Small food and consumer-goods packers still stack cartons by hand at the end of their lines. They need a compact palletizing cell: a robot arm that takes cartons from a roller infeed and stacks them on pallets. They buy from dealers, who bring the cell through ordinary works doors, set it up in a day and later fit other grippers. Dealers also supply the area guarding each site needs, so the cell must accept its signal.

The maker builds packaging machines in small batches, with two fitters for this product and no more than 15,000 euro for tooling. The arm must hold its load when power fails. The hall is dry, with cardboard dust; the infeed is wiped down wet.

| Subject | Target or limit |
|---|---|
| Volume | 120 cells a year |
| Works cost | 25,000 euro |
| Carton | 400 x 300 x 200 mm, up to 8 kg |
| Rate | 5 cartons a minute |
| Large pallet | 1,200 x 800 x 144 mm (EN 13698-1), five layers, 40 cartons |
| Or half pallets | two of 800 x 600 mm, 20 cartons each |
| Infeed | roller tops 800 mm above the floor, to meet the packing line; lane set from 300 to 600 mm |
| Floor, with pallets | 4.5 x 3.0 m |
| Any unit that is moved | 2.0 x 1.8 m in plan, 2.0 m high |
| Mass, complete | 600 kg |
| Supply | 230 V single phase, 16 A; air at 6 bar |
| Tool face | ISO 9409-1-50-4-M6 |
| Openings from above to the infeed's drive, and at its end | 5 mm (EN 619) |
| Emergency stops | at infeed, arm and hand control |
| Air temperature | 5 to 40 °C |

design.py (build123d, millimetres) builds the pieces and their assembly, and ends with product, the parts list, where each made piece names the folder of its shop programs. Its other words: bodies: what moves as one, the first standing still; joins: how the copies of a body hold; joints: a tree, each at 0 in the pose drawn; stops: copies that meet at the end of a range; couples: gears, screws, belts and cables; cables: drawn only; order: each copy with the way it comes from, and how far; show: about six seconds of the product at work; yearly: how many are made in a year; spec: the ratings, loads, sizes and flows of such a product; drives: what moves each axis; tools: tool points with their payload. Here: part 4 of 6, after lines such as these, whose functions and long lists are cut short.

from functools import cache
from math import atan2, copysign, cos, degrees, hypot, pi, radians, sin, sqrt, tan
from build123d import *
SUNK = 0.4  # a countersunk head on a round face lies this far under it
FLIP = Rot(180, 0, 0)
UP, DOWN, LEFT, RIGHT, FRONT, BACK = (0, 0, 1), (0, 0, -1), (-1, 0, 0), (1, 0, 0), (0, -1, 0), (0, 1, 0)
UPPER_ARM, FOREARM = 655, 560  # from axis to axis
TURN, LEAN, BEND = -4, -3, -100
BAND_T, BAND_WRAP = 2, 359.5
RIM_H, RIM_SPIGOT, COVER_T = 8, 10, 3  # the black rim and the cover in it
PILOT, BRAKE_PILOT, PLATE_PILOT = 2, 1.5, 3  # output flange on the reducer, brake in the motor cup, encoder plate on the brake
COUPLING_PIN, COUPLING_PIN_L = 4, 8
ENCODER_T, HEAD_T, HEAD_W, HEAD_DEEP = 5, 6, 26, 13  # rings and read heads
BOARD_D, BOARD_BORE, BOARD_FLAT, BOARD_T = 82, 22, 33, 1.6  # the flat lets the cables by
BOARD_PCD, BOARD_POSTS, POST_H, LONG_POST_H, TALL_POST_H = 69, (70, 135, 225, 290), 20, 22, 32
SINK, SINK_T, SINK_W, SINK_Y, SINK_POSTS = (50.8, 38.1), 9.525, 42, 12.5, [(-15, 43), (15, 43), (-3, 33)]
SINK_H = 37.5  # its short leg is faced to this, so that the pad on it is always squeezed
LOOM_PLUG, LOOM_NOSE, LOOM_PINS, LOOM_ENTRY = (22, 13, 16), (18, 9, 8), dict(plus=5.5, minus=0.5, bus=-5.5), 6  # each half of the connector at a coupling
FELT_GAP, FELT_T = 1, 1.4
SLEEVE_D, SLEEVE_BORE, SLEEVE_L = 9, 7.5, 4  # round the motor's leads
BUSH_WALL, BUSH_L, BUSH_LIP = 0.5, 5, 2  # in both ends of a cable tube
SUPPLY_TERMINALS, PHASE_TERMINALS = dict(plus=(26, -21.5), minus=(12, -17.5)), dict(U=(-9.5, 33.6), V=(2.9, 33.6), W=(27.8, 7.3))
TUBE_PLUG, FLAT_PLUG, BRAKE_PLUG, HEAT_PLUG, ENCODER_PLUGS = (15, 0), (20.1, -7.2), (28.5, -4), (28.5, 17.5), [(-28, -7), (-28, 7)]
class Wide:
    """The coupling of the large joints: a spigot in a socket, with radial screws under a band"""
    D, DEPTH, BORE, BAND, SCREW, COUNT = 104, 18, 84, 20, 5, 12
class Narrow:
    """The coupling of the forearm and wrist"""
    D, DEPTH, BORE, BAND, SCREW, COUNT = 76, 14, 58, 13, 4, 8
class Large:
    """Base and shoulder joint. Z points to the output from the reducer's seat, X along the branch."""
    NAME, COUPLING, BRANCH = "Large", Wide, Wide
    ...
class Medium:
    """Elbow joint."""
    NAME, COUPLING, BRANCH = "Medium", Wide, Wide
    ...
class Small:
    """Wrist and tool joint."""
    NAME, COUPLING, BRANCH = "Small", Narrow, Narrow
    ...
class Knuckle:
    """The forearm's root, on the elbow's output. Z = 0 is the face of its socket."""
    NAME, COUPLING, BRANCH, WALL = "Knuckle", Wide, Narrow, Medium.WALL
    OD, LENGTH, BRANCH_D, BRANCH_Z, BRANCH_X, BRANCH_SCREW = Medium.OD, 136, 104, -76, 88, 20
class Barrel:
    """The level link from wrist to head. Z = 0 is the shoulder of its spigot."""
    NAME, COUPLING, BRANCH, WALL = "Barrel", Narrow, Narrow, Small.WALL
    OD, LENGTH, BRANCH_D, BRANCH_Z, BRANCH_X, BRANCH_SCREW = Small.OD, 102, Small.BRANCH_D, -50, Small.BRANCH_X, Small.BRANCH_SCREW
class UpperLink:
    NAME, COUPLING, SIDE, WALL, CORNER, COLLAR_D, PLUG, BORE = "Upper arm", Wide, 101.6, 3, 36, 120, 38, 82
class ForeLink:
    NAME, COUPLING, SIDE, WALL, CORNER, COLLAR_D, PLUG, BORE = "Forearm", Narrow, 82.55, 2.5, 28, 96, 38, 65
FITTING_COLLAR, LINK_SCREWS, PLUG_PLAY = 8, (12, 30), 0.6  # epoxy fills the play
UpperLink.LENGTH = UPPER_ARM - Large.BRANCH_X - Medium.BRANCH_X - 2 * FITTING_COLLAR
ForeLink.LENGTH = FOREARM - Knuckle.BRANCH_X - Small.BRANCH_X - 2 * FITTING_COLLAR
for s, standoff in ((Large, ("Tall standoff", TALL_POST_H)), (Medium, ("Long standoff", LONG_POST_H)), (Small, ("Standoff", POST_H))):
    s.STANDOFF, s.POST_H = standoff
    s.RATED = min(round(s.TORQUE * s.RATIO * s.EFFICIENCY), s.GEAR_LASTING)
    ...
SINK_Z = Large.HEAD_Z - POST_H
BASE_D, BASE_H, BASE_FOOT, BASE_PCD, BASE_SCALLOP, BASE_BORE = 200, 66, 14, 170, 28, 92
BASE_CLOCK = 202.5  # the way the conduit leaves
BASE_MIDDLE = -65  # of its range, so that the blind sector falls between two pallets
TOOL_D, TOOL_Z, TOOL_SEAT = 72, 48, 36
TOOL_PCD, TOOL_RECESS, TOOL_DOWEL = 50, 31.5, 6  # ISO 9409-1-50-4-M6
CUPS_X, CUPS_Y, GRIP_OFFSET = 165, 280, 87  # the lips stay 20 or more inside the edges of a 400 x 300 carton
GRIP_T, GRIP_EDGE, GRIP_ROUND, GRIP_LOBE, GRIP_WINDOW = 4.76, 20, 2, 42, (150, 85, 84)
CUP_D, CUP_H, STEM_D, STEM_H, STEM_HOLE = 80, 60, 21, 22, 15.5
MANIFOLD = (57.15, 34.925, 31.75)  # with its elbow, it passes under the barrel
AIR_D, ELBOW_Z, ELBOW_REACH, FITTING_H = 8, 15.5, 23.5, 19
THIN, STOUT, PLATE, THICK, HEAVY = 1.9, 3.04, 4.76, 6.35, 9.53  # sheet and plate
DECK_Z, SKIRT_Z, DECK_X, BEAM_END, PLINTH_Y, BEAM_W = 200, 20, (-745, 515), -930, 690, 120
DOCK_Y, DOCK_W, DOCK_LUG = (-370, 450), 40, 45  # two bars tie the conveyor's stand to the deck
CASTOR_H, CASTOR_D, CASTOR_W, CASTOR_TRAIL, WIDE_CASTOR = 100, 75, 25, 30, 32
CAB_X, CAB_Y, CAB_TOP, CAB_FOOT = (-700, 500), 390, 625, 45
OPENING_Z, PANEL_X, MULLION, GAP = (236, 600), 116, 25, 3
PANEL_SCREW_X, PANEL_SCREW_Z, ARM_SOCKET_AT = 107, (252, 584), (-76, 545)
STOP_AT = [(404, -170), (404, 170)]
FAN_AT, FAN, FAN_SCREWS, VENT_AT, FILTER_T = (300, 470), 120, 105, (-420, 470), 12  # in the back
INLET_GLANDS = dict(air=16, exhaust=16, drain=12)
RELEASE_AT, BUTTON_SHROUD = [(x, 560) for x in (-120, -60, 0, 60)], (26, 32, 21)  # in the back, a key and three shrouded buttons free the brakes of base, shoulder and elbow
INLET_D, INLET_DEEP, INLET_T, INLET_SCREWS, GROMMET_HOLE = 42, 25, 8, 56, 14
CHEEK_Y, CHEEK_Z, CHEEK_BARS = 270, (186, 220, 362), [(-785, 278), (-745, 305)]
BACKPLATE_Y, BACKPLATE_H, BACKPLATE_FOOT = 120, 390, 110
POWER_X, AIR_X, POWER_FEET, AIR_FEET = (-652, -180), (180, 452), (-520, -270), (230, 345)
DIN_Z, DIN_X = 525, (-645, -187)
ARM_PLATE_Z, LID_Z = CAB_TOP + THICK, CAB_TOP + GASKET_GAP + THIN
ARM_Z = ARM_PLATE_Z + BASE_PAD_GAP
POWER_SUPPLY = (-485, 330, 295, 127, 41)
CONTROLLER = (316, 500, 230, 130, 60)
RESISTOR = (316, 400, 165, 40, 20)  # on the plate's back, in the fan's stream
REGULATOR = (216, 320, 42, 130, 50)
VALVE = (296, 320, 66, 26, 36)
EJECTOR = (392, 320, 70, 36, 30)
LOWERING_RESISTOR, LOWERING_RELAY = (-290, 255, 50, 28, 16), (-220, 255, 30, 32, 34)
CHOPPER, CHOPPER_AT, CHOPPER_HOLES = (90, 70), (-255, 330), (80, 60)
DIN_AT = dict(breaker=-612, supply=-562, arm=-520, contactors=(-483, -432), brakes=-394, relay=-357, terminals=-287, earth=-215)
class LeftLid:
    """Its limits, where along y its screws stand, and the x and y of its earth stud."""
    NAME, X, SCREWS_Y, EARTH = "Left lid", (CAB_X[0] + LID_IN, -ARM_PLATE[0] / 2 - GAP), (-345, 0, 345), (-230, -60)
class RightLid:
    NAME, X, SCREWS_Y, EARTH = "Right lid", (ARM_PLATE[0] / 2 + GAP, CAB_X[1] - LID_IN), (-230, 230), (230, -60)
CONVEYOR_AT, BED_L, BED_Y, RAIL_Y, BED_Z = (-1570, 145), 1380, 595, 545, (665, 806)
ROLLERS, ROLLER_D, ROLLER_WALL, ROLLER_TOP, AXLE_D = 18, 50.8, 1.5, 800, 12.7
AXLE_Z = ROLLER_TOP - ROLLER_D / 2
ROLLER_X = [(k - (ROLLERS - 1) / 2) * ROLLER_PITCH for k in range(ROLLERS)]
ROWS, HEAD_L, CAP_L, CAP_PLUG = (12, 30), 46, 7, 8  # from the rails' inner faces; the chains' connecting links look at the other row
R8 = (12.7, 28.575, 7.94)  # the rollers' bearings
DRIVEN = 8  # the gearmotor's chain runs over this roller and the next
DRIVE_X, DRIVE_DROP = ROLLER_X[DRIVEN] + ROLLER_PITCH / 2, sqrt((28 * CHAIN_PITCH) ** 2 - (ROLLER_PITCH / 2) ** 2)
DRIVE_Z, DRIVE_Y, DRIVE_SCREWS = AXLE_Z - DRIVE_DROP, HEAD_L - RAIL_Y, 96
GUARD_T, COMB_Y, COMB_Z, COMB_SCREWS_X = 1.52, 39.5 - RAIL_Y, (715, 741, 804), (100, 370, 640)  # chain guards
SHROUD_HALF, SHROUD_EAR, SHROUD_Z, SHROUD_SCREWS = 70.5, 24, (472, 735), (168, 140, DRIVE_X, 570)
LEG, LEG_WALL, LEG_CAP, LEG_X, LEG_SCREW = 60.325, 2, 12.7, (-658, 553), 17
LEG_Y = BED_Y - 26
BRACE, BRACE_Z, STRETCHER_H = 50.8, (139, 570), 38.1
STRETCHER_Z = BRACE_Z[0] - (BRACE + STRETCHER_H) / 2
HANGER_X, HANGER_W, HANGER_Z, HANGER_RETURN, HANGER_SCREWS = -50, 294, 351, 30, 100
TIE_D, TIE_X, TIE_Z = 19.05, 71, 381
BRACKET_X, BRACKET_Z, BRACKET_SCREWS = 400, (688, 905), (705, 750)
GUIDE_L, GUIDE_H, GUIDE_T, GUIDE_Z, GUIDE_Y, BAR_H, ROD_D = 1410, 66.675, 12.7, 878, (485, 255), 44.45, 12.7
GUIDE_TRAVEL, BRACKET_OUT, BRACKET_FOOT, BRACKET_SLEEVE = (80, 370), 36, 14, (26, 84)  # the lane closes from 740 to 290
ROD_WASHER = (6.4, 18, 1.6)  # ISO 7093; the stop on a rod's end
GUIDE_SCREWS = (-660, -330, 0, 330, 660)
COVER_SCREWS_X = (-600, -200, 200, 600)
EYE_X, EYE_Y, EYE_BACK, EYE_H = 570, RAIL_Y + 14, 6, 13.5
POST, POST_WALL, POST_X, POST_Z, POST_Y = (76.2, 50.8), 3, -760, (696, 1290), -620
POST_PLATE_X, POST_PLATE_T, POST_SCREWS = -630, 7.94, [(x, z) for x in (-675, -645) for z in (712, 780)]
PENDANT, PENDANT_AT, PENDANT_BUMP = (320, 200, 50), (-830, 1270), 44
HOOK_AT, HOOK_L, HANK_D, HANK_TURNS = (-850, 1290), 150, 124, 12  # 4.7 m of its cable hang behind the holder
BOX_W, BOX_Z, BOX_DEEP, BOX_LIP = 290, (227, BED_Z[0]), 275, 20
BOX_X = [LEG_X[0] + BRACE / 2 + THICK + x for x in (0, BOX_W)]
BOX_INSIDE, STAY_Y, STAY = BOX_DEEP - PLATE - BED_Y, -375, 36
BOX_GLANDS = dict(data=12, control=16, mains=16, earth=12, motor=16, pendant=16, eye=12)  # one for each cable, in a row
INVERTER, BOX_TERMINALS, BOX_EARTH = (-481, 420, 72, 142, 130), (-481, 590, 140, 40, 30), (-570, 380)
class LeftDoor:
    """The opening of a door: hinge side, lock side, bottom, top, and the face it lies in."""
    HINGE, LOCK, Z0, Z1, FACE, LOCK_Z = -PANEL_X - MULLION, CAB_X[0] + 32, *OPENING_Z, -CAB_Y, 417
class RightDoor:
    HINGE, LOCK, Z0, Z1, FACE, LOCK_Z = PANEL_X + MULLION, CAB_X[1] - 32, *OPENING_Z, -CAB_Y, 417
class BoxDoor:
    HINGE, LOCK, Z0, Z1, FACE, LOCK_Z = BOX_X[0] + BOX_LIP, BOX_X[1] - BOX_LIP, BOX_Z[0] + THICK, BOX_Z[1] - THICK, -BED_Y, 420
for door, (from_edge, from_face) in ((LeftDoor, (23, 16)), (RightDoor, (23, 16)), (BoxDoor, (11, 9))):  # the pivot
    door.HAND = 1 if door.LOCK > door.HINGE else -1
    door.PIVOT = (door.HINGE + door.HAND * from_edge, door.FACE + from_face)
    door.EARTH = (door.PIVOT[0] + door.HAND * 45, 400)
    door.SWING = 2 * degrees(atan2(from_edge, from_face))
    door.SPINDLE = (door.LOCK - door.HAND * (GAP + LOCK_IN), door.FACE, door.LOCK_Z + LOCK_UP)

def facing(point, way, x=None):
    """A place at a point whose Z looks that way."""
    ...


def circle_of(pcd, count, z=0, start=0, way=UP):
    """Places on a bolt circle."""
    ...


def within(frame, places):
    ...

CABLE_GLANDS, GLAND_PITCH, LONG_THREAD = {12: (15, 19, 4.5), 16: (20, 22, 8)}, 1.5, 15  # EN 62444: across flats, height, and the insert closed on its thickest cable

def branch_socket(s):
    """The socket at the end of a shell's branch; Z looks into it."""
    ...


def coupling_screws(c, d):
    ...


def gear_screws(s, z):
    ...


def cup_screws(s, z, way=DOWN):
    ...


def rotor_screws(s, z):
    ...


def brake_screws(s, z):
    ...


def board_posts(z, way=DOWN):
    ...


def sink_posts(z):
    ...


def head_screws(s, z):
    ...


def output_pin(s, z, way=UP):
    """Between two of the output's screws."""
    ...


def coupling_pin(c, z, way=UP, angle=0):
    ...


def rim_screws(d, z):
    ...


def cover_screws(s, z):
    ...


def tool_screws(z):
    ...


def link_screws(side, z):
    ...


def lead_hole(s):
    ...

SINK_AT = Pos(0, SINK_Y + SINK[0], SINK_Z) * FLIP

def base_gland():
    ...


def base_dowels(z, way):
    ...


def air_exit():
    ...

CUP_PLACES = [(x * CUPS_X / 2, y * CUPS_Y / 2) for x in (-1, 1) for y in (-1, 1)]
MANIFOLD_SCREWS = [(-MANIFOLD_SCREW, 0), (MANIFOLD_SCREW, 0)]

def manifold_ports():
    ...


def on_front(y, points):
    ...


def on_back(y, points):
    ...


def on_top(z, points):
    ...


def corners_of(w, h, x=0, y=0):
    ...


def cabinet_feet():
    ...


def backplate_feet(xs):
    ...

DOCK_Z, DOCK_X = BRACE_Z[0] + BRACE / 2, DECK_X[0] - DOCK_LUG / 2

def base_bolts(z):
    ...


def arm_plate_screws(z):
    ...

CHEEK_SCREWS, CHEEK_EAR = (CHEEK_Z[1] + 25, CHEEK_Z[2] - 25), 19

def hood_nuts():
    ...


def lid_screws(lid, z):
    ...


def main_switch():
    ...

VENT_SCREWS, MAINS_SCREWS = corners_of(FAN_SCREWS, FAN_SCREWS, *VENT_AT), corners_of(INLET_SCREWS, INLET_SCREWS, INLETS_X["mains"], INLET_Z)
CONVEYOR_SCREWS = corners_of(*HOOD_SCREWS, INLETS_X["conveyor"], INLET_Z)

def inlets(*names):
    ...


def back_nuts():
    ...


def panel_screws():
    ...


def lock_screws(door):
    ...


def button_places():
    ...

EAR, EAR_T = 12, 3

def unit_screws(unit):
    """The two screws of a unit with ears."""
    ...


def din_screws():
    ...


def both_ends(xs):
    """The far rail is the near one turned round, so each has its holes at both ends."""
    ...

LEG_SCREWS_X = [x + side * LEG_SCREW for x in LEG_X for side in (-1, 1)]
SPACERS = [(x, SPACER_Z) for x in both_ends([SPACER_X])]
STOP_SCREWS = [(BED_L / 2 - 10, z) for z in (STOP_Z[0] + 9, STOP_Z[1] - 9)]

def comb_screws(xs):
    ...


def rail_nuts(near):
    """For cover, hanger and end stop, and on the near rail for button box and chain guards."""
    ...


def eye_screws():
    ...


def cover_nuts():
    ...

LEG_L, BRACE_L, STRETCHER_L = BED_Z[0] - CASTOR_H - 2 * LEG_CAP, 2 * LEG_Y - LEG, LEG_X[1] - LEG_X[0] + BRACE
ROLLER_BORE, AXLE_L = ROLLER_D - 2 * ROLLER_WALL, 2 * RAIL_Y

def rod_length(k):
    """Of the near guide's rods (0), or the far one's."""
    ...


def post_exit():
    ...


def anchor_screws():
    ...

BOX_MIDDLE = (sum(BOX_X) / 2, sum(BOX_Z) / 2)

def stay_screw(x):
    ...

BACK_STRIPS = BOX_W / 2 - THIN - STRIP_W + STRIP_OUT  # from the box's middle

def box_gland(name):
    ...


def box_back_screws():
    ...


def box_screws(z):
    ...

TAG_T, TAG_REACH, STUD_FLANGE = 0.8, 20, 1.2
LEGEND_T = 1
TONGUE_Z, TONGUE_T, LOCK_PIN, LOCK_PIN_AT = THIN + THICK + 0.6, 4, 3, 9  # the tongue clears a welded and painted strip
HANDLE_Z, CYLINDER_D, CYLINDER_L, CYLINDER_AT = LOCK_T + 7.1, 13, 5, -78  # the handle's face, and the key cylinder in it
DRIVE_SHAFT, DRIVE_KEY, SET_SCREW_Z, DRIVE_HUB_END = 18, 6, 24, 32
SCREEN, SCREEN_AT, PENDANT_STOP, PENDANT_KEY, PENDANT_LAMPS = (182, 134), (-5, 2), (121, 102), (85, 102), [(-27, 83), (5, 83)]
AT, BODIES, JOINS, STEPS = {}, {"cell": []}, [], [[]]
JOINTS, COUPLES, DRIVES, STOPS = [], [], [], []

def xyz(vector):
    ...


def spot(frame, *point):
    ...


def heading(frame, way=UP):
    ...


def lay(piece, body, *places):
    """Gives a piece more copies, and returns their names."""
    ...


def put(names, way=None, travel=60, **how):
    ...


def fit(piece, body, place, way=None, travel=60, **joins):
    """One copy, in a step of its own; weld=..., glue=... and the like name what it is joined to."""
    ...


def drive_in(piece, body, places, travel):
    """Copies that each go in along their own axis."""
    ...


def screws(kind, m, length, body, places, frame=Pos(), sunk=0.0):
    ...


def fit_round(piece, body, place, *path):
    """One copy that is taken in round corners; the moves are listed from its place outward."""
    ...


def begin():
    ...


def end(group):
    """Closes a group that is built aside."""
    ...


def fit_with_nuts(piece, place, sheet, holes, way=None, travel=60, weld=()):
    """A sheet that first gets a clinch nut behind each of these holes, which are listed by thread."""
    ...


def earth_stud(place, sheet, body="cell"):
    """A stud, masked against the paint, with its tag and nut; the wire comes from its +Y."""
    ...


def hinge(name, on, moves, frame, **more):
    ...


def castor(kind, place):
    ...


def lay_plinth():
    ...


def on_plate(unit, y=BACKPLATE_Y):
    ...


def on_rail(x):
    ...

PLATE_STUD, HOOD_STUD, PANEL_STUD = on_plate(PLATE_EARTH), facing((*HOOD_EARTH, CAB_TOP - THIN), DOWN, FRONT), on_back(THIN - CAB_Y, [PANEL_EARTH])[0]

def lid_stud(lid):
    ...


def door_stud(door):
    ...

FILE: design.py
def lay_backplates():
    begin()
    earth_stud(PLATE_STUD, fit("Power plate", "cell", Pos()))
    for piece, unit in (("Power supply", POWER_SUPPLY), ("Lowering resistor", LOWERING_RESISTOR), ("Lowering relay", LOWERING_RELAY)):
        fit(piece, "cell", on_plate(unit), FRONT)
        screws("Cap", 4, 8, "cell", on_front(BACKPLATE_Y - EAR_T, unit_screws(unit)))
    rail = fit("DIN rail", "cell", on_rail(sum(DIN_X) / 2), FRONT)
    screws("Button", 4, 6, "cell", on_front(BACKPLATE_Y - 1, din_screws()))
    units = {"Breaker": "breaker", "Control supply": "supply", "Arm breaker": "arm", "Brake breaker": "brakes", "Safety relay": "relay", "Terminal row": "terminals", "Earth terminals": "earth"}
    for piece, x in [(piece, DIN_AT[key]) for piece, key in units.items()] + [("Contactor", x) for x in DIN_AT["contactors"]]:
        fit(piece, "cell", on_rail(x), FRONT, snap=rail)
    holes = corners_of(*CHOPPER_HOLES, *CHOPPER_AT)
    drive_in("Standoff", "cell", on_front(BACKPLATE_Y, holes), 6)
    fit("Chopper board", "cell", on_front(BACKPLATE_Y - POST_H, [CHOPPER_AT])[0], FRONT)
    screws("Cap", 3, 6, "cell", on_front(BACKPLATE_Y - POST_H - BOARD_T, holes))
    put(end("power plate"), UP, 450)
    begin()
    fit("Air plate", "cell", Pos())
    for piece, unit in (("Controller", CONTROLLER), ("Filter regulator", REGULATOR), ("Solenoid valve", VALVE), ("Ejector", EJECTOR)):
        fit(piece, "cell", on_plate(unit), FRONT)
        screws("Cap", 4, 8, "cell", on_front(BACKPLATE_Y - EAR_T, unit_screws(unit)))
    fit("Brake resistor", "cell", on_back(BACKPLATE_Y + PLATE, [RESISTOR[:2]])[0], BACK)
    screws("Cap", 4, 8, "cell", on_back(BACKPLATE_Y + PLATE + EAR_T, unit_screws(RESISTOR)))
    put(end("air plate"), UP, 450)
    screws("Cap", 6, 16, "cell", on_top(DECK_Z + PLATE, backplate_feet(POWER_FEET + AIR_FEET)))


def operator(piece, body, place, sheet=THIN, way_out=()):
    """A button through a panel, and its contacts behind."""
    fit(piece, body, place, heading(place), 20)
    fit_round("Contact block", body, place * Pos(0, 0, -sheet), Vector(heading(place, DOWN)) * 80, *way_out)


def gland(place, sheet, piece, nut):
    fit(piece, "cell", place, heading(place), LONG_THREAD + 2)
    fit(nut, "cell", place * Pos(0, 0, -sheet - 5), heading(place, DOWN), LONG_THREAD)


def lay_door(door, name, frame, jamb, strip, opening_x, way_out):
    """A door with its lock, hung between two pivots; pivots and tongue go in through another opening."""
    body, key = name.lower(), name.lower() + " lock"
    spindle = frame * facing(door.SPINDLE, FRONT, RIGHT)
    begin()
    sheet = fit(name, body, frame)
    earth_stud(frame * door_stud(door), sheet, body)
    seal = fit(f"{name} seal", body, frame, FRONT, glue=sheet)
    plate, = lay("Lock plate", body, spindle)
    handle, = lay("Lock handle", key, spindle)
    put([plate, handle, *lay("Lock cylinder", key, spindle * Pos(0, CYLINDER_AT, HANDLE_Z))], FRONT, 20)
    screws("Button", 4, 6, body, lock_screws(door), frame)
    if door is BoxDoor:
        for colour, place in zip(("Green", "Green", "Yellow", "Blue", "Red", "Stop"), within(frame, button_places())):
            fit("Legend plate", body, place, FRONT, 10)
            operator(f"{colour} button", body, place * Pos(0, 0, LEGEND_T), THIN + LEGEND_T)
    group = end(body)
    pivots = [frame * Pos(*door.PIVOT, door.Z0), frame * Pos(*door.PIVOT, door.Z1) * FLIP]
    fit("Pivot washer", "cell", pivots[0], FRONT)
    put(group, FRONT, 80)
    for pivot in pivots:
        fit_round("Pivot screw", "cell", pivot, Vector(heading(pivot)) * 12, (0, 70, 0), (opening_x - door.PIVOT[0], 0, 0), way_out)
    for piece, place in (("Lock tongue", Rot(0, 0, 90 - 90 * door.HAND)), ("Button screw M5x10", facing((0, 0, -TONGUE_Z - TONGUE_T), DOWN))):
        fit_round(piece, key, spindle * place, (0, 70, 0), (opening_x - door.SPINDLE[0], 0, 0), way_out)
    hinge(body, "cell", body, pivots[0] * (FLIP if door.HAND > 0 else Pos()), range=[0, door.SWING], after={key: 90}, holds_by="hand")
    hinge(key, body, key, spindle, range=[0, 90], holds_by=[handle, plate])
    STOPS.extend([{"joint": body, "at": 0, "between": [sheet, strip]}, {"joint": body, "at": door.SWING, "between": [sheet, jamb]}])
    STOPS.extend({"joint": key, "at": at, "between": [handle, plate]} for at in (0, 90))


def lay_cabinet():
    begin()
    front = fit("Cabinet front", "cell", Pos())
    for z in (OPENING_Z[0] - THICK, OPENING_Z[1]):
        fit("Door rail", "cell", Pos(0, 0, z), BACK, weld=front)
    strips = [fit("Stop strip", "cell", Pos(x, THIN - CAB_Y, sum(OPENING_Z) / 2) * Rot(0, 0 if x > 0 else 180, 0), BACK, weld=front) for x in (LeftDoor.LOCK, RightDoor.LOCK, -PANEL_X, PANEL_X)]
    hood = fit_with_nuts("Hood", Pos(), THIN, {6: hood_nuts() + arm_plate_screws(CAB_TOP), 4: lid_screws(LeftLid, CAB_TOP) + lid_screws(RightLid, CAB_TOP)}, BACK, weld=front)
    earth_stud(HOOD_STUD, hood)
    fit_with_nuts("Cabinet back", Pos(), THIN, {4: back_nuts()}, BACK, weld=hood)
    fit("Fan", "cell", on_front(CAB_Y - THIN, [FAN_AT])[0], FRONT)
    for at, length in ((FAN_AT, 25), (VENT_AT, 16)):
        fit("Air filter", "cell", on_back(CAB_Y, [at])[0], BACK)
        screws("Button", 4, length, "cell", on_back(CAB_Y + FILTER_T, corners_of(FAN_SCREWS, FAN_SCREWS, *at)))
    fit("Mains inlet", "cell", inlets("mains")[0], BACK)
    screws("Button", 4, 12, "cell", on_back(CAB_Y + INLET_T, MAINS_SCREWS))
    put(lay("Conveyor socket", "cell", *inlets("conveyor")) + lay("Conveyor plug", "cell", *inlets("conveyor")), BACK, 20)
    screws("Button", 4, 12, "cell", on_back(CAB_Y + 5, CONVEYOR_SCREWS))
    gland(inlets("guard")[0], THIN, "Guard socket", "Gland nut")
    for name, m in INLET_GLANDS.items():
        gland(inlets(name)[0], THIN, f"Gland M{m}", f"Gland nut M{m}")
    for k, place in enumerate(on_back(CAB_Y, RELEASE_AT)):
        operator("Release button" if k else "Release key switch", "cell", place)
    operator("Main switch", "cell", main_switch(), way_out=[(0, 0, -CAB_TOP)])
    fit("Pocket", "cell", Pos(), LEFT)
    near, far = -CHEEK_Y, CHEEK_Y - 2 * CHEEK_EAR
    for y in (near, far):
        fit("Cheek", "cell", Pos(0, y, 0), LEFT)
    screws("Button", 6, 10, "cell", hood_nuts(), Pos(-STOUT, 0, 0))
    for place in on_back(near + STOUT, CHEEK_BARS[::-1]):
        fit("Cheek bar", "cell", place, LEFT, 120)
    screws("Button", 8, 16, "cell", on_front(near, CHEEK_BARS) + on_back(far + STOUT, CHEEK_BARS))
    put(end("cabinet"), UP, 450)
    screws("Cap", 6, 12, "cell", on_top(DECK_Z + THIN, cabinet_feet()))
    lay_backplates()
    fit("Arm plate", "cell", Pos(0, 0, CAB_TOP), UP)
    screws("Button", 6, 16, "cell", arm_plate_screws(ARM_PLATE_Z))
    lay_door(LeftDoor, "Left door", Pos(), front, strips[0], 0, (0, -200, 0))
    lay_door(RightDoor, "Right door", Pos(), front, strips[1], 0, (0, -200, 0))
    begin()
    panel_sheet, socket = fit("Middle panel", "cell", Pos()), on_front(-CAB_Y, [ARM_SOCKET_AT])[0]
    earth_stud(PANEL_STUD, panel_sheet)
    fit("Panel seal", "cell", Pos(), FRONT, glue=panel_sheet)
    put(lay("Arm socket", "cell", socket) + lay("Arm plug", "cell", socket), FRONT, 30)
    fit("Socket nut", "cell", socket * Pos(0, 0, -THIN) * FLIP, BACK, 30)
    put(end("middle panel"), FRONT)
    screws("Button", 5, 8, "cell", panel_screws())
    for lid in (LeftLid, RightLid):
        fit(f"{lid.NAME} gasket", "cell", Pos(), UP, glue=hood)
        begin()
        earth_stud(lid_stud(lid), fit(lid.NAME, "cell", Pos()))
        if lid is RightLid:
            for place in on_top(LID_Z, STOP_AT):
                operator("Low stop button", "cell", place)
        put(end(lid.NAME.lower()), UP)
        screws("Button", 4, 10, "cell", lid_screws(lid, LID_Z))


# ---------------------------------------------------------------- arm
BASE_AT = Pos(0, 0, ARM_Z) * Rot(0, 0, BASE_CLOCK)
TURRET = Pos(0, 0, ARM_Z) * Rot(0, 0, TURN)
SHOULDER = TURRET * Pos(0, 0, BASE_H + Large.OUT - Large.BRANCH_Z) * Rot(0, LEAN, 0)
ELBOW = SHOULDER * Pos(0, 0, UPPER_ARM) * Rot(0, BEND, 0)
WRIST = ELBOW * Pos(0, 0, FOREARM) * Rot(0, -LEAN - BEND, 0)
UPPER_Y = -Large.BRANCH_X - Large.OUT + Large.BRANCH_Z  # the planes in which the links swing
KNUCKLE_Y = UPPER_Y - Medium.BRANCH_Z + Medium.OUT
FORE_Y = KNUCKLE_Y - Knuckle.BRANCH_Z
BARREL_Y = FORE_Y + Small.BRANCH_Z - Small.OUT - Barrel.BRANCH_X
KNUCKLE_AT = ELBOW * facing((0, KNUCKLE_Y, 0), FRONT, UP)
BARREL_AT = WRIST * facing((Barrel.BRANCH_Z, BARREL_Y, 0), LEFT, BACK)
BASE_SOCKET = BASE_AT * Pos(0, 0, BASE_H) * FLIP
LANE_Y = dict(plus=-17, minus=-11, brake=-6, heat=5, bus=11.5, air=23)  # where the cables run between motor cup and shell
BRANCH_LEVEL = dict(plus=8, minus=3, bus=-3, air=-14)


class Joint:
    """One driven axis: its size, the frames of its housing and its output, and their bodies."""

    def __init__(self, name, size, at, socket, case, out):
        self.name, self.size, self.at, self.case, self.out = name, size, at, case, out
        self.output = socket * Pos(0, 0, -size.OUT) if socket else at
        self.branch = at * branch_socket(size)


J1 = Joint("base", Large, TURRET * facing((0, 0, BASE_H + Large.OUT), DOWN, FRONT), BASE_SOCKET, "turret", "cell")
J2 = Joint("shoulder", Large, SHOULDER * facing((0, UPPER_Y - Large.BRANCH_Z, 0), BACK, UP), J1.branch, "upper arm", "turret")
J3 = Joint("elbow", Medium, SHOULDER * facing((0, UPPER_Y - Medium.BRANCH_Z, UPPER_ARM), BACK, DOWN), KNUCKLE_AT * FLIP, "upper arm", "forearm")
J4 = Joint("wrist", Small, ELBOW * facing((0, FORE_Y + Small.BRANCH_Z, FOREARM), FRONT, DOWN), BARREL_AT * branch_socket(Barrel), "forearm", "head")
J5 = Joint("tool", Small, WRIST * facing((Barrel.BRANCH_Z - Small.BRANCH_X, BARREL_Y, Small.BRANCH_Z), DOWN, RIGHT), None, "head", "gripper")
GRIPPER = J5.at * Pos(0, 0, TOOL_Z) * FLIP * Pos(-GRIP_OFFSET, 0, 0)


def past_branch(j, way):
    """A connector in the link on a joint's branch, beside the vacuum tube."""
    return j.at * facing((j.size.BRANCH_X + 62, -8, j.size.BRANCH_Z + BRANCH_LEVEL["minus"] - LOOM_PINS["minus"]), way, UP)


# Supply and bus part at seven keyed connectors along the arm; Z looks toward the tool
CONNECTORS = dict(
    base=BASE_AT * Pos(BASE_BORE / 2 - 6, 0, -4) * Rot(0, 0, -68) * Pos(0, -64, 0),
    turret=J1.at * Rot(0, 0, -18) * facing((62, 0, -122), UP, FRONT),
    shoulder=past_branch(J2, RIGHT),
    elbow=past_branch(J3, LEFT),
    knuckle=KNUCKLE_AT * facing((42, 0, Knuckle.BRANCH_Z - 16), RIGHT, UP),
    wrist=past_branch(J4, LEFT),
    barrel=BARREL_AT * Pos(0, 0, Barrel.BRANCH_Z + 20))


def close_shell(shell, s, at, body):
    """Rim, O-ring and cover on a shell's back."""
    rim, back = at * Pos(0, 0, -shell.LENGTH) * FLIP, heading(at, DOWN)
    fit(f"{s.NAME} rim", body, rim, back, 15)
    screws("Flat", 3, 10, body, rim_screws(shell.OD, RIM_SPIGOT / 2 + 1 - shell.LENGTH), at, SUNK / 2)
    begin()
    cover = fit(f"{s.NAME} cover", body, rim * Pos(0, 0, RIM_H))
    fit(f"{s.NAME} O-ring", body, rim * Pos(0, 0, RIM_H - COVER_T - 3), heading(at), 8)
    put(end(cover), back, 12)
    screws("Flat", 3, 8, body, cover_screws(s, RIM_H), rim)


def couple(socket, c, band_d, length, body, band="Band"):
    """The radial screws of a coupling, and the band over them."""
    screws("Flat", c.SCREW, length, body, coupling_screws(c, band_d - 2 * BAND_T), socket, SUNK)
    name, = lay(f"{band} {band_d}", body, socket * Pos(0, 0, 0.1))
    put([name], in_place="wound")
    return name


def coupling_dowel(socket, c, spigot, body):
    fit("Coupling dowel", body, socket * coupling_pin(c, -COUPLING_PIN_L / 2)[0], heading(socket), 20, press=spigot)


def plug_in(name, body, way, travel):
    put(lay("Loom socket", body, CONNECTORS[name]) + lay("Loom plug", body, CONNECTORS[name]), way, travel)


def lay_heat_sink(at, body):
    back = heading(at, DOWN)
    drive_in("Standoff", body, within(at, sink_posts(Large.HEAD_Z)), 6)
    sink = fit("Heat sink", body, at * SINK_AT, back)
    screws("Flat", 3, 14, body, sink_posts(SINK_Z - SINK_T), at, SUNK)
    fit("Board gap pad", body, at * Pos(0, SINK_Y, SINK_Z - SINK_T), back, glue=sink)
    fit("Rim gap pad", body, at * Pos(0, SINK_Y + SINK[0] - SINK_T, SINK_Z - SINK_H), back, glue=sink)


def build_joint(j, limits):
    """It is wired on the bench, with a tail and half a connector toward each neighbour; its back stays open."""
    s, at, size, case, rotor = j.size, j.at, j.size.NAME, j.case, j.name + " rotor"
    ahead, back = heading(at), heading(at, DOWN)
    begin()
    cup = fit(f"{size} motor cup", case, at)
    fit(f"Wave washer {s.BEARING}", case, at * Pos(0, 0, s.WAVE_Z), ahead, 80)
    bearing = at * Pos(0, 0, s.CUP_FLOOR - s.BEARING_W)
    outer, inner = lay(f"Outer ring {s.BEARING}", case, bearing) + lay(f"Inner ring {s.BEARING}", rotor, bearing)
    put([outer, inner], ahead, 80)
    stator = lay(f"{size} stator", case, at) + lay(f"{size} windings", case, at)
    put(stator, ahead, 70)
    fit("Lead sleeve", case, at * lead_hole(s) * Pos(0, 0, -SLEEVE_L - 0.4), heading(at, RIGHT), 10, glue=cup)
    cup_group = end(j.name + " cup")
    begin()
    gear = lay(f"{size} reducer case", case, at) + lay(f"{size} reducer output", j.out, j.output) + lay(f"{size} reducer input", rotor, at)
    put(gear)
    shaft = fit(f"{size} rotor shaft", rotor, at, back, 10, press=inner)
    screws("Cap", s.IN_M, s.HUB + 5, rotor, rotor_screws(s, s.IN_Z - s.HUB), at)
    magnets = fit(f"{size} rotor", rotor, at, back, 90, glue=shaft)
    gear_group = end(j.name + " gear")
    begin()
    flange = fit("Tool flange" if j is J5 else f"{size} output flange", j.out, j.output)
    tube = fit(f"{size} cable tube", j.out, j.output, back, 20, press=flange)
    fit(f"{size} output dowel", j.out, j.output * output_pin(s, s.OUT_Z + s.OUT_PIN_L / 2, DOWN)[0], back, 20, press=flange)  # its lands lie along the bolt circle
    if j is not J5:  # no cable passes the tool joint
        fit(f"Tube bush {s.TUBE_SEAT}", j.out, j.output * Pos(0, 0, s.WEB_Z), ahead, 30, press=tube)
        coupling_dowel(j.output * Pos(0, 0, s.OUT), s.COUPLING, flange, j.out)
    flange_group = end(j.name + " flange")
    JOINS.append([stator[0], cup, "glue"])
    begin()
    housing = fit(f"{size} housing", case, at)
    put(cup_group, back, s.LENGTH)
    screws("Cap", s.CUP_M, s.CUP_SCREW, case, cup_screws(s, -s.SEAT - 5), at)
    put(gear_group, ahead, 5 - s.BOARD_Z)
    fit(f"{size} collar", case, at, ahead, 30)
    screws("Cap", s.GEAR_M, s.GEAR_SCREW, case, gear_screws(s, s.COLLAR_SEAT), at)
    fit(f"{size} felt ring", case, at * Pos(0, 0, s.OUT_Z - PILOT - FELT_GAP), ahead, 10)
    put(flange_group, ahead, 30 - s.TUBE_END)
    if j is J5:
        screws("Cap", s.OUT_M, 20, j.out, tool_screws(TOOL_SEAT), j.output)
    else:
        screws("Cap", s.OUT_M, s.OUT_SCREW, j.out, circle_of(s.OUT_PCD, 12, s.WEB_Z), j.output)
    put(lay(f"{size} brake", case, at) + lay(f"{size} brake disc", rotor, at) + lay(f"{size} brake hub", rotor, at), back, 100)
    fit(f"Motor encoder ring {s.SHAFT_D}", rotor, at * Pos(0, 0, s.RING_Z[0]), back, 80, press=shaft)
    fit(f"Output encoder ring {s.TUBE_D:.0f}", j.out, at * Pos(0, 0, s.RING_Z[1]), back, 80, press=tube)
    steady = lay(f"Outer ring {s.TUBE_BEARING}", case, at * Pos(0, 0, s.TUBE_END)) + lay(f"Inner ring {s.TUBE_BEARING}", j.out, at * Pos(0, 0, s.TUBE_END))
    put(steady, back, 60)
    JOINS.append([steady[1], tube, "press"])
    if j is not J5:
        fit(f"Tube bush {s.TUBE_SEAT}", j.out, at * Pos(0, 0, s.TUBE_END) * FLIP, back, 60, press=tube)
    fit(f"{size} encoder plate", case, at, back, 80)
    screws("Cap", s.BRAKE_M, s.BRAKE_SCREW, case, brake_screws(s, s.HEAD_Z), at)
    for k in (0, 1):
        fit("Small read head" if s is Small else "Read head", case, at * Pos(0, 0, s.HEAD_Z - k * HEAD_T), back, 80)
    screws("Button", 3, 16, case, head_screws(s, s.HEAD_Z - 2 * HEAD_T), at)
    drive_in(s.STANDOFF, case, within(at, board_posts(s.HEAD_Z)), 6)
    if s is Large:
        lay_heat_sink(at, case)
    fit("Drive board", case, at * Pos(0, 0, s.BOARD_Z) * FLIP, back, 60)
    screws("Cap", 3, 6, case, board_posts(s.BOARD_Z - BOARD_T), at)
    on, moves = (j.out, case) if j in (J1, J2) else (case, j.out)
    hinge(j.name, on, moves, at * (FLIP if j in (J1, J4, J5) else Pos()), range=limits)
    hinge(rotor, case, rotor, at * (FLIP if j in (J2, J4, J5) else Pos()))
    COUPLES.append({"follows": rotor, "drive": j.name, "ratio": -s.RATIO, "between": [gear[2], gear[1]], "unit": True})
    DRIVES.append({"joint": j.name, "by": [stator[0], magnets], "rated": s.RATED, "peak": s.PEAK, "speed": s.SPEED, "brake": True})
    return end(j.name + " joint"), housing


def build_link(k, root, tip, body):
    begin()
    at = root * Pos(0, 0, -FITTING_COLLAR) * FLIP * Rot(0, 0, 90)
    link = fit(k.NAME, body, at)
    for socket in (root, tip):
        coupling_dowel(socket, k.COUPLING, fit(f"{k.NAME} fitting", body, socket, heading(socket), k.PLUG + 2, glue=link), body)
    screws("Button", 5, 10, body, link_screws(k.SIDE, lambda z: z) + link_screws(k.SIDE, lambda z: k.LENGTH - z), at)
    if k is ForeLink:
        fit("Tube grommet", body, at * air_exit(), heading(at, BACK), 10)
        plug_in("wrist", body, heading(tip), 110)
    else:  # the vacuum tube parts at both ends of the upper arm
        for j in (J2, J3):
            plug_in(j.name, body, heading(j.branch), 110)
            fit("Tube union", body, j.at * facing((j.size.BRANCH_X + 15, LANE_Y["air"], j.size.BRANCH_Z + BRANCH_LEVEL["air"]), RIGHT), heading(j.branch))
    return end(k.NAME.lower()), at


def lay_arm():
    """Each part is plugged to the last as it is coupled, and the vacuum tube is drawn through the open backs; only then are these closed."""
    def add_on(group, socket, shell, c, band_d, length, body, male=True, band="Band"):
        put(group, heading(socket, DOWN if male else UP), c.DEPTH + 2)
        JOINS.append([couple(socket, c, band_d, length, body, band), shell, "glue"])

    for piece, place in zip(("Base dowel", "Diamond pin"), within(BASE_AT, base_dowels(-8, UP))):
        fit(piece, "cell", place, UP, 16, press="Base pad-1")
    begin()
    base = fit("Base", "cell", BASE_AT)
    fit("Gland", "cell", BASE_AT * base_gland(), heading(BASE_AT, RIGHT), 40)
    put(end("arm base"), UP)
    screws("Cap", 10, 30, "cell", base_bolts(ARM_Z + BASE_FOOT))
    plug_in("base", "cell", UP, 100)
    group, turret = build_joint(J1, [BASE_MIDDLE - 175 - TURN, BASE_MIDDLE + 175 - TURN])
    add_on(group, BASE_SOCKET, base, Wide, Large.FLANGE_D, Large.BRANCH_SCREW, "cell")
    group, shoulder = build_joint(J2, [-100 - LEAN, 100 - LEAN])
    add_on(group, J1.branch, turret, Wide, Large.BRANCH_D, Large.BRANCH_SCREW, "turret")
    plug_in("turret", "turret", UP, 90)
    group, upper = build_link(UpperLink, J2.branch, J3.branch, "upper arm")
    add_on(group, J2.branch, shoulder, Wide, Large.BRANCH_D, Large.BRANCH_SCREW, "upper arm")
    group, elbow = build_joint(J3, [-150 - BEND, 150 - BEND])
    add_on(group, J3.branch, elbow, Wide, Medium.BRANCH_D, Medium.BRANCH_SCREW, "upper arm", False, "White band")
    root = KNUCKLE_AT * branch_socket(Knuckle)
    group, fore = build_link(ForeLink, root, J4.branch, "forearm")
    begin()
    knuckle = fit("Knuckle", "forearm", KNUCKLE_AT)
    add_on(group, root, knuckle, Narrow, Knuckle.BRANCH_D, Knuckle.BRANCH_SCREW, "forearm")
    add_on(end("knuckle"), KNUCKLE_AT * FLIP, knuckle, Wide, Medium.FLANGE_D, Medium.BRANCH_SCREW, "forearm", False, "White band")
    plug_in("knuckle", "forearm", heading(KNUCKLE_AT, DOWN), 70)
    group, wrist = build_joint(J4, [-180, 180])
    add_on(group, J4.branch, wrist, Narrow, Small.BRANCH_D, Small.BRANCH_SCREW, "forearm", False, "White band")
    begin()
    barrel = fit("Barrel", "head", BARREL_AT)
    coupling_dowel(J5.branch, Narrow, barrel, "head")
    add_on(end("barrel"), BARREL_AT * branch_socket(Barrel), barrel, Narrow, Barrel.BRANCH_D, Barrel.BRANCH_SCREW, "head", False)
    group, head = build_joint(J5, [-180, 180])
    add_on(group, J5.branch, head, Narrow, Small.BRANCH_D, Small.BRANCH_SCREW, "head", False)
    plug_in("barrel", "head", heading(BARREL_AT, DOWN), 100)
    for j in (J1, J2, J3, J4, J5):
        close_shell(j.size, j.size, j.at, j.case)
    close_shell(Knuckle, Medium, KNUCKLE_AT, "forearm")
    close_shell(Barrel, Small, BARREL_AT, "head")
    return fore


INLET_ELBOW = GRIPPER * Pos(0, 0, MANIFOLD[2]) * Rot(0, 0, 90)  # it swivels after the tube as the tool turns


def cup_elbow(x, y):
    """The elbow on a cup's stem looks inward, along the gripper's X."""
    return GRIPPER * Pos(x, y, STEM_H) * Rot(0, 0, 180 if x > 0 else 0)


def lay_gripper():
    begin()
    plate = fit("Gripper plate", "gripper", GRIPPER)
    fit("Manifold", "gripper", GRIPPER, UP)
    screws("Cap", 5, 12, "gripper", [facing((*at, -GRIP_T), DOWN) for at in MANIFOLD_SCREWS], GRIPPER)
    drive_in("Push fitting", "gripper", within(GRIPPER, manifold_ports()), 8)
    fit("Push elbow", "gripper", INLET_ELBOW, UP, 10)
    for x, y in CUP_PLACES:
        fit("Cup stem", "gripper", GRIPPER * Pos(x, y), UP)
        under = GRIPPER * Pos(x, y, -GRIP_T)
        put(lay("Cup fitting", "gripper", under) + lay("Suction cup", "gripper", under), DOWN, 12)
        fit("Push elbow", "gripper", cup_elbow(x, y), UP, 10)
    fit("Tool dowel", "gripper", GRIPPER * Pos(GRIP_OFFSET, -TOOL_PCD / 2, -GRIP_T), UP, 14, press=plate)
    put(end("gripper"), DOWN, 20)
    screws("Cap", 6, 16, "gripper", circle_of(TOOL_PCD, 4, -GRIP_T, 45, DOWN), GRIPPER * Pos(GRIP_OFFSET, 0))


# ---------------------------------------------------------------- conveyor
BED = Pos(*CONVEYOR_AT, 0)
SIDES = [BED, BED * Rot(0, 0, 180)]
PENDANT_PLACE = BED * on_front(POST_Y - PLATE, [PENDANT_AT])[0]
BOX_STUD = BED * on_plate(BOX_EARTH, BOX_INSIDE) * Rot(0, 0, 180)
GEARMOTOR = BED * facing((DRIVE_X, DRIVE_Y + THICK, DRIVE_Z), BACK, RIGHT)


def roller_axis(k):
    return BED * facing((ROLLER_X[k], -RAIL_Y, AXLE_Z), BACK, RIGHT)


def chain_plane(k):
    return BED * facing((ROLLER_X[k], ROWS[k % 2] - RAIL_Y, AXLE_Z), FRONT, RIGHT)

def lay_stand():
    braces, foot = {}, CASTOR_H + LEG_CAP
    for x in LEG_X:
        begin()
        for side in (-1, 1):
            at = BED * Pos(x, side * LEG_Y, 0)
            leg = fit("Leg", "cell", at * Pos(0, 0, foot), BACK if side > 0 else None, weld=braces.get(x, []))
            fit("Leg cap", "cell", at * Pos(0, 0, CASTOR_H), DOWN, weld=leg)
            fit("Leg cap", "cell", at * Pos(0, 0, foot + LEG_L), UP, weld=leg)
            if side < 0:
                braces[x] = [fit("Brace", "cell", BED * facing((x, -BRACE_L / 2, z), BACK, RIGHT), BACK, weld=leg) for z in BRACE_Z]
        if x == LEG_X[0]:
            fit("Box stay", "cell", BED, RIGHT, weld=braces[x][1])
        braces[x].append(end(f"trestle {len(braces)}"))
    begin()
    put(braces[LEG_X[0]][-1])
    fit("Stretcher", "cell", BED * facing((LEG_X[0] - BRACE / 2, 0, STRETCHER_Z), RIGHT, BACK), DOWN, weld=[braces[x][0] for x in LEG_X])
    put(braces[LEG_X[1]][-1], UP)
    for y in DOCK_Y:
        fit("Dock bar", "cell", Pos(0, y, 0), UP, weld=braces[LEG_X[1]][0])
    for x, turn in zip(LEG_X, (20, 60)):
        for side in (-1, 1):
            castor("Castor", BED * Pos(x, side * LEG_Y, CASTOR_H) * Rot(0, 0, turn))


def lay_rollers():
    groups, heads = [], []
    for k in range(ROLLERS):
        at, body = roller_axis(k), f"roller {k + 1}"
        begin()
        tube = fit("Roller", body, at)
        heads.append(fit("Sprocket head", body, at, FRONT, 12, weld=tube))
        cap = fit("Roller cap", body, at * Pos(0, 0, AXLE_L - CAP_L), BACK, 12, weld=tube)
        inners = []
        for z, seat, way in ((3, heads[k], FRONT), (AXLE_L - CAP_L + 4 - R8[2], cap, BACK)):
            outer, inner = lay("Outer ring R8", body, at * Pos(0, 0, z)) + lay("Inner ring R8", "cell", at * Pos(0, 0, z))
            put([outer, inner], way, 12)
            JOINS.append([outer, seat, "press"])
            inners.append(inner)
        fit("Axle", "cell", at, BACK, AXLE_L, glue=inners)  # the bar is h9; its undersize is drawn in the bearings' bores
        groups.append(end(body))
        hinge(body, "cell", body, at)
    begin()
    fit_with_nuts("Axle rail", SIDES[0], STOUT, {6: rail_nuts(True)})
    for group in groups:
        put(group, BACK, 20)
    screws("Button", 6, 16, "cell", on_front(-RAIL_Y - STOUT, [(x, AXLE_Z) for x in ROLLER_X]), SIDES[0])
    fit_with_nuts("Axle rail", SIDES[1], STOUT, {6: rail_nuts(False)}, BACK, 20)
    screws("Button", 6, 16, "cell", on_front(-RAIL_Y - STOUT, [(x, AXLE_Z) for x in ROLLER_X]), SIDES[1])
    for k in range(ROLLERS - 1):
        if k != DRIVEN:
            chain, = lay("Short chain", "cell", chain_plane(k))
            put([chain], in_place="wound")  # closed by a connecting link, drawn endless
            follows, drives = (k, k + 1) if k < DRIVEN else (k + 1, k)
            COUPLES.append({"follows": f"roller {follows + 1}", "drive": f"roller {drives + 1}", "between": [heads[follows], heads[drives]], "belt": chain})
    for piece, side in (("Left chain guard", -1), ("Right chain guard", 1)):
        fit(piece, "cell", BED, DOWN, 150)
        screws("Button", 6, 10, "cell", on_back(GUARD_T - RAIL_Y, comb_screws([side * x for x in COMB_SCREWS_X])), BED)
    begin()
    fit("Nip guard", "cell", BED, LEFT, weld=fit("End stop", "cell", BED))
    put(end("end stop"), RIGHT)
    stop_y = RAIL_Y + 2 * STOUT
    screws("Button", 6, 10, "cell", on_front(-stop_y, STOP_SCREWS) + on_back(stop_y, STOP_SCREWS), BED)
    put(end("bed"), UP)
    screws("Cap", 8, 16, "cell", on_top(BED_Z[0] + STOUT, [(x, LEG_Y) for x in LEG_SCREWS_X] + [(x, -LEG_Y) for x in LEG_SCREWS_X[2:]]), BED)
    begin()
    fit("Anchor", "cell", BED, UP, weld=fit("Anchor foot", "cell", BED))
    put(end("anchor"), FRONT)
    screws("Cap", 8, 25, "cell", anchor_screws(), BED)
    return heads


def lay_drive(heads):
    begin()
    plate = fit("Motor plate", "cell", BED)
    fit("Drive lip", "cell", BED, FRONT, weld=plate)
    for side in (-1, 1):
        fit("Tie rod", "cell", BED * facing((HANGER_X + side * TIE_X, STOUT - BED_Y, TIE_Z), BACK, RIGHT), BACK, 100, weld=plate)
    for place in within(BED, on_back(-RAIL_Y, SPACERS)):
        fit("Spacer", "cell", place, FRONT, weld=plate)
    shaft_at = BED * facing((DRIVE_X, -RAIL_Y, DRIVE_Z), BACK, RIGHT)
    motor, shaft = lay("Gearmotor", "cell", GEARMOTOR) + lay("Gearmotor shaft", "drive shaft", shaft_at)
    put([motor, shaft], BACK, 60)
    screws("Cap", 8, 20, "cell", on_front(DRIVE_Y, corners_of(DRIVE_SCREWS, DRIVE_SCREWS, DRIVE_X, DRIVE_Z)), BED)
    sprocket = fit("Drive sprocket", "drive shaft", shaft_at, FRONT, 40)
    drive_in("Set screw", "drive shaft", [shaft_at * facing((-DRIVE_SHAFT / 2 - 8, 0, SET_SCREW_Z), LEFT)], 12)
    far, near = (BED * Pos(HANGER_X, side * BED_Y, 0) * Rot(0, 0, 90 + 90 * side) for side in (1, -1))
    ties = on_front(0, [(side * TIE_X, TIE_Z) for side in (-1, 1)])
    hooks = [facing((side * HANGER_SCREWS, BED_Y - LEG_Y - 6, BED_Z[0] - STOUT), DOWN) for side in (-1, 1)]
    fit("Hanger", "cell", far, BACK)
    screws("Button", 10, 20, "cell", ties, far)
    put(end("drive"), DOWN, 100)
    screws("Cap", 6, 10, "cell", hooks, far)
    screws("Button", 8, 16, "cell", on_front(-RAIL_Y - STOUT, SPACERS), BED)
    chain, = lay("Drive chain", "cell", chain_plane(DRIVEN))
    put([chain], in_place="wound")
    fit_round("Drive guard", "cell", BED, (0, 0, BED_Z[0] - SHROUD_Z[1] - 3), (0, -150, 0))
    screws("Button", 4, 6, "cell", on_front(DRIVE_Y - GUARD_T, corners_of(*SHROUD_SCREWS)), BED)
    fit("Hanger", "cell", near, FRONT)
    screws("Button", 10, 20, "cell", ties, near)
    screws("Cap", 6, 10, "cell", hooks, near)
    hinge("conveyor", "cell", "drive shaft", shaft_at)
    COUPLES[:0] = [{"follows": f"roller {k + 1}", "drive": "conveyor", "between": [heads[k], sprocket], "belt": chain} for k in (DRIVEN, DRIVEN + 1)]
    DRIVES.append({"joint": "conveyor", "by": [motor, shaft], "rated": 34, "peak": 68, "speed": 560})


def rod_stop(body, place):
    """A large washer, screwed on a bar's end."""
    washer = fit("Rod washer", body, place, heading(place), 10)
    screws("Button", 6, 12, body, [place * Pos(0, 0, ROD_WASHER[2])])
    return washer


def lay_side_cover(side, way):
    begin()
    cover = fit_with_nuts("Side cover" if way == FRONT else "Far side cover", side, STOUT, {6: cover_nuts()})
    for x, outward in ((-BED_L / 2 - STOUT, LEFT), (BED_L / 2, RIGHT)):
        fit("Cover cap", "cell", side * Pos(x, 0, 0), heading(side, outward), weld=cover)
    if way == FRONT:
        fit("Finger guard", "cell", side, BACK, weld=cover)
    put(end(f"{cover} with its caps"), path=[xyz(Vector(way) * 2), [0, 0, 160]])


def lay_guides():
    """Both guides are set 5 to 10 from the cartons, so that each arrives under the cups."""
    for k, (side, way, body, rod) in enumerate(zip(SIDES, (FRONT, BACK), ("near guide", "far guide"), ("Short guide rod", "Long guide rod"))):
        lay_side_cover(side, way)
        screws("Button", 6, 10, "cell", on_top(BED_Z[1] + STOUT, [(x, -LEG_Y) for x in COVER_SCREWS_X]), side)
        for x in both_ends([BRACKET_X]):
            bracket = fit("Guide bracket", "cell", side * Pos(x, -BED_Y, 0), way)
            screws("Cap", 6, 25, "cell", on_front(-BED_Y - BRACKET_FOOT, [(x, z) for z in BRACKET_SCREWS]), side)
        face, back, points = -GUIDE_Y[k], -GUIDE_Y[k] - GUIDE_T - THICK, [(x, GUIDE_Z) for x in both_ends([BRACKET_X])]
        begin()
        bar = fit("Guide bar", body, side * Pos(0, face - GUIDE_T, GUIDE_Z))
        rods = [fit(rod, body, place, way) for place in within(side, on_front(back, points))]
        screws("Flat", 6, 16, body, on_back(face - GUIDE_T, points), side, 0.1)
        fit("Guide", body, side * Pos(0, face, GUIDE_Z), heading(side, BACK))
        screws("Button", 5, 18, body, on_front(back, [(x, GUIDE_Z) for x in GUIDE_SCREWS]), side)
        put(end(bar), heading(side, BACK), BRACKET_OUT + BRACKET_SLEEVE[1] + GUIDE_TRAVEL[k] + 5)
        washers = [rod_stop(body, place) for place in within(side, on_front(back - rod_length(k), points))]
        knobs = drive_in("Clamp knob", "cell", [side * Pos(x, -BED_Y - BRACKET_OUT / 2, z + ROD_D / 2) for x, z in points], 25)
        limits = [round(BRACKET_SLEEVE[1] - BED_Y - back, 2), GUIDE_TRAVEL[k]]
        JOINTS.append({"name": body, "type": "slide", "on": "cell", "moves": body, "at": spot(side, BRACKET_X, -BED_Y, GUIDE_Z), "axis": heading(side, BACK), "range": limits, "holds_by": [knobs[1], rods[1]]})
        STOPS.extend({"joint": body, "at": at, "between": [piece, bracket]} for at, piece in zip(limits, (bar, washers[1])))
        if way == BACK:
            fit("Photo-eye", "cell", side * Pos(-EYE_X, -EYE_Y, BED_Z[1] + STOUT), UP)
            screws("Cap", 3, 16, "cell", on_top(BED_Z[1] + STOUT + EYE_H, eye_screws()), side)


def lay_controls():
    middle, inside = BED * Pos(BOX_MIDDLE[0], -BED_Y, BOX_MIDDLE[1]), BOX_INSIDE
    begin()
    right = fit("Right box side", "cell", BED)
    strip = fit("Box strip", "cell", BED * Pos(BoxDoor.LOCK, THIN - BED_Y, BOX_MIDDLE[1]), BACK, weld=right)
    lids = [fit("Box lid", "cell", BED * Pos(0, 0, z), BACK, 300, weld=right) for z in (BOX_Z[0], BOX_Z[1] - THICK)]
    left = fit("Left box side", "cell", BED, LEFT, weld=lids)
    for side, turn in ((right, 0), (left, 180)):
        fit("Box strip", "cell", middle * Rot(0, turn, 0) * Pos(BACK_STRIPS, BOX_DEEP - PLATE - THICK, 0), BACK, weld=side)
    put(end("button box"), FRONT, 300)
    for place in within(BED, box_screws(BOX_Z[1] - THICK + 0.1)):
        fit_round("Flat screw M6x16", "cell", place, (0, 0, -40), (0, -200, 0))
    fit_round("Button screw M6x8", "cell", BED * stay_screw(BOX_X[0] + THIN), (60, 0, 0), (0, -300, 0))
    lay_door(BoxDoor, "Box door", BED, left, strip, BOX_MIDDLE[0], (0, 300, 0))
    begin()
    earth_stud(BOX_STUD, fit("Box back", "cell", BED))
    for piece, unit in (("Inverter", INVERTER), ("Box terminals", BOX_TERMINALS)):
        fit(piece, "cell", BED * on_plate(unit, inside), FRONT)
        screws("Cap", 4, 8, "cell", on_front(inside - EAR_T, unit_screws(unit)), BED)
    for name, m in BOX_GLANDS.items():
        gland(BED * box_gland(name), PLATE, f"Gland M{m}", f"Gland nut M{m}")
    put(end("box back"), BACK, 150)
    screws("Button", 5, 10, "cell", box_back_screws(), BED)
    begin()
    foot = BED * Pos(POST_X, POST_Y + POST[1] / 2, POST_Z[0])
    post = fit("Post", "cell", foot)
    fit("Post plate", "cell", BED, RIGHT, weld=post)
    holder = fit("Holder", "cell", BED, FRONT, 230, weld=post)
    hook = BED * on_back(POST_Y + HOOK_L, [HOOK_AT])[0]
    fit("Cable hook", "cell", hook * FLIP, BACK, weld=holder)
    rod_stop("cell", hook)
    fit("Post plug", "cell", foot * Pos(0, 0, POST_Z[1] - POST_Z[0]), UP, 50, press=post)
    drive_in("Post grommet", "cell", within(foot, post_exit()), 10)
    put(end("post"), FRONT)
    screws("Button", 8, 25, "cell", on_front(-BED_Y - POST_PLATE_T, POST_SCREWS), BED)
    begin()
    parts = [lay(piece, "pendant", PENDANT_PLACE)[0] for piece in ("Pendant", "Pendant screen", "Left keypad", "Right keypad")]
    put(parts + lay("Pendant stop", "pendant", PENDANT_PLACE * Pos(*PENDANT_STOP, PENDANT[2])))
    put(end("pendant"), UP, 50)
    JOINTS.append({"name": "pendant", "type": "slide", "on": "cell", "moves": "pendant", "at": xyz(PENDANT_PLACE.position), "axis": xyz(UP), "range": [0, 50], "loose": True})


lay_plinth()
lay_cabinet()
FOREARM_AT = lay_arm()
lay_gripper()
lay_stand()
lay_drive(lay_rollers())
lay_guides()
lay_controls()
put(end("conveyor"), LEFT, 100)
screws("Cap", 10, 20, "cell", on_top(DOCK_Z + PLATE, [(DOCK_X, y) for y in DOCK_Y]))


# Ties and ducts, the cores of a multicore, and the lugs and plug bodies on the boards are left undrawn
CABLES = []
BEND_RADIUS = 3.6  # in diameters
BLACK, GREY, CLEAR_TUBE, EARTH = "black rubber", "#a9acae rubber", "#d6d6cf rubber", "#9acd32 rubber"
LOOM = dict(plus=(3, "red rubber"), minus=(3, BLACK), bus=(4.5, "violet rubber"), air=(AIR_D, CLEAR_TUBE))


def spots(frame, *points):
    return [Vector(spot(frame, *point)) for point in points]


def rounded(corners, radius):
    """Where the straights and bends along these corners begin and end, each with its direction."""
    points = [Vector(c) for c in corners]
    legs = [b - a for a, b in zip(points, points[1:])]
    ways = [leg.normalized() for leg in legs]
    reach = [0, *(radius * tan(radians(a.get_angle(b)) / 2) for a, b in zip(ways, ways[1:])), 0]
    share = [min(1, leg.length / max(a + b, 1e-6)) for leg, a, b in zip(legs, reach, reach[1:])]
    yield points[0], ways[0]
    for k in range(1, len(legs)):
        cut = reach[k] * min(share[k - 1], share[k])
        yield points[k] - ways[k - 1] * cut, ways[k - 1]
        yield points[k] + ways[k] * cut, ways[k]
    yield points[-1], ways[-1]


def cable(d, finish, *runs):
    """Each run is a body, its corners and perhaps their radius; from one run to the next the cable hangs free."""
    through = []
    for body, corners, *radius in runs:
        for point, way in rounded(corners, radius[0] if radius else BEND_RADIUS * d):
            if not through or (point - Vector(through[-1][1])).length > 0.3:
                through.append([body, [round(v, 2) for v in point], [round(v, 4) for v in way]])
    CABLES.append({"d": d, "finish": finish, "through": through})


def wire(d, finish, *corners):
    cable(d, finish, ("cell", corners))


def to_tag(stud, reach):
    """The last straight of an earth wire."""
    return spots(stud, *((0, TAG_REACH + y, STUD_FLANGE + 3) for y in (reach, 0)))


def alongside(corners, offset):
    """The corners of a cable that keeps its place in a bundle; the offset is square to the first straight."""
    points, offset = [Vector(c) for c in corners], Vector(offset)
    ways = [(b - a).normalized() for a, b in zip(points, points[1:])]
    beside = [points[0] + offset]
    for point, way, onward in zip(points[1:], ways, ways[1:] + ways[-1:]):
        mitre = way + onward
        beside.append(beside[-1] + way * ((point - beside[-1]).dot(mitre) / way.dot(mitre)))
    return beside


def backward(runs):
    return [(body, corners[::-1], *radius) for body, corners, *radius in runs[::-1]]


# ---------------------------------------------------------------- in the arm
WIDE_TUBE = dict(plus=(-0.5, -6.2), minus=(-4.4, -3.6), bus=(-4.2, 3.6), air=(3.9, 1))  # side by side in a cable tube
NARROW_TUBE = dict(plus=(2.3, -1.7), minus=(-1.3, -2.5), bus=(-0.6, 2.1))
LUG_H, UPPER_LUG_H, PLUG_H, AIR_H = 7, 10, 8, 20  # how high over the drive board the cables lie
TO_FLAT = dict(plus=(SUPPLY_TERMINALS["plus"], LUG_H), minus=(SUPPLY_TERMINALS["minus"], LUG_H), bus=(FLAT_PLUG, UPPER_LUG_H))
TO_TUBE = dict(plus=(SUPPLY_TERMINALS["plus"], UPPER_LUG_H), minus=(SUPPLY_TERMINALS["minus"], LUG_H), bus=(TUBE_PLUG, UPPER_LUG_H))
# Slack, across and along a connector, by which it comes out of base or link to be plugged; the others are reached through the open backs
BASE_SLACK = [(34, 36), (34, -60)]
UPPER_SLACK = [(-8 - 40 * (-1) ** k, 62 + 52 * k) for k in range(5)]
FORE_SLACK = [(0, 85), *((30 * (-1) ** k, 120 + 52 * k) for k in range(4))]


def in_tube(s, name):
    return (NARROW_TUBE if s is Small else WIDE_TUBE)[name]


def lane(s, name):
    return sqrt(s.LANE ** 2 - LANE_Y[name] ** 2), LANE_Y[name]


def over_board(s, a, high, b):
    """Level from a lug or plug at a to the corner over b."""
    return [(*at, s.BOARD_Z - BOARD_T - high) for at in (a, b)]


def board_to_branch(j, name, level=None):
    """From the board, past its flat and along the shell, to the corner in front of the branch. The vacuum tube comes straight out of the cable tube."""
    s, place = j.size, in_tube(j.size, name)
    start = over_board(s, *TO_FLAT[name], lane(s, name)) if name in TO_FLAT else [(*place, s.TUBE_END), *over_board(s, place, AIR_H, lane(s, name))]
    return spots(j.at, *start, (*lane(s, name), s.BRANCH_Z + BRANCH_LEVEL[name] if level is None else level))


def out_of_branch(j, name, beyond):
    s = j.size
    return board_to_branch(j, name) + spots(j.at, (s.BRANCH_X + beyond, LANE_Y[name], s.BRANCH_Z + BRANCH_LEVEL[name]))


def board_to_tube(j, name):
    """The run from the board into the back of the cable tube."""
    s, place = j.size, in_tube(j.size, name)
    start = over_board(s, *TO_TUBE[name], place) if name in TO_TUBE else [(*place, s.TUBE_END)]
    return j.case, spots(j.at, *start, (*place, s.TUBE_END + 2 * BUSH_L))


def out_of_tube(j, name, beyond):
    """From the front of the cable tube to a corner beyond the output flange. In the tube the cable twists."""
    return spots(j.at, *((*in_tube(j.size, name), z) for z in (j.size.WEB_Z, j.size.OUT + beyond)))


def wire_joint(j):
    s = j.size
    for k, terminal_at in enumerate(PHASE_TERMINALS.values()):
        y = (k - 1) * (s.LEAD_D + 0.1)
        cable(s.LEAD_D, "orange rubber", (j.case, spots(j.at, *over_board(s, terminal_at, LUG_H, (s.LANE, y)), (s.LANE, y, s.LEAD_Z), (s.MOTOR_D / 2 - 3, y, s.LEAD_Z))))
    z = s.LEAD_Z + 2
    cable(1.2, "white rubber", (j.case, spots(j.at, *over_board(s, HEAT_PLUG, PLUG_H, lane(s, "heat")), (*lane(s, "heat"), z), (s.MOTOR_D / 2 - 3, -2, z))))
    for dy in (-0.65, 0.65):
        x, y, z = lane(s, "brake")[0], LANE_Y["brake"] + dy, s.PLATE_Z + 6
        cable(1.2, "blue rubber", (j.case, spots(j.at, *over_board(s, (BRAKE_PLUG[0], BRAKE_PLUG[1] + dy), PLUG_H, (x, y)), (x, y, z), (sqrt(s.BRAKE_D ** 2 / 4 - y ** 2), y, z))))
    for k, (x, y) in enumerate(ENCODER_PLUGS):
        edge, z = (-BOARD_D / 2 - 1, y), s.HEAD_Z - (k + 0.5) * HEAD_T
        cable(1.8, GREY, (j.case, spots(j.at, *over_board(s, (x, y), PLUG_H, edge), (*edge, z), (s.HEAD_X - HEAD_DEEP, y, z))))
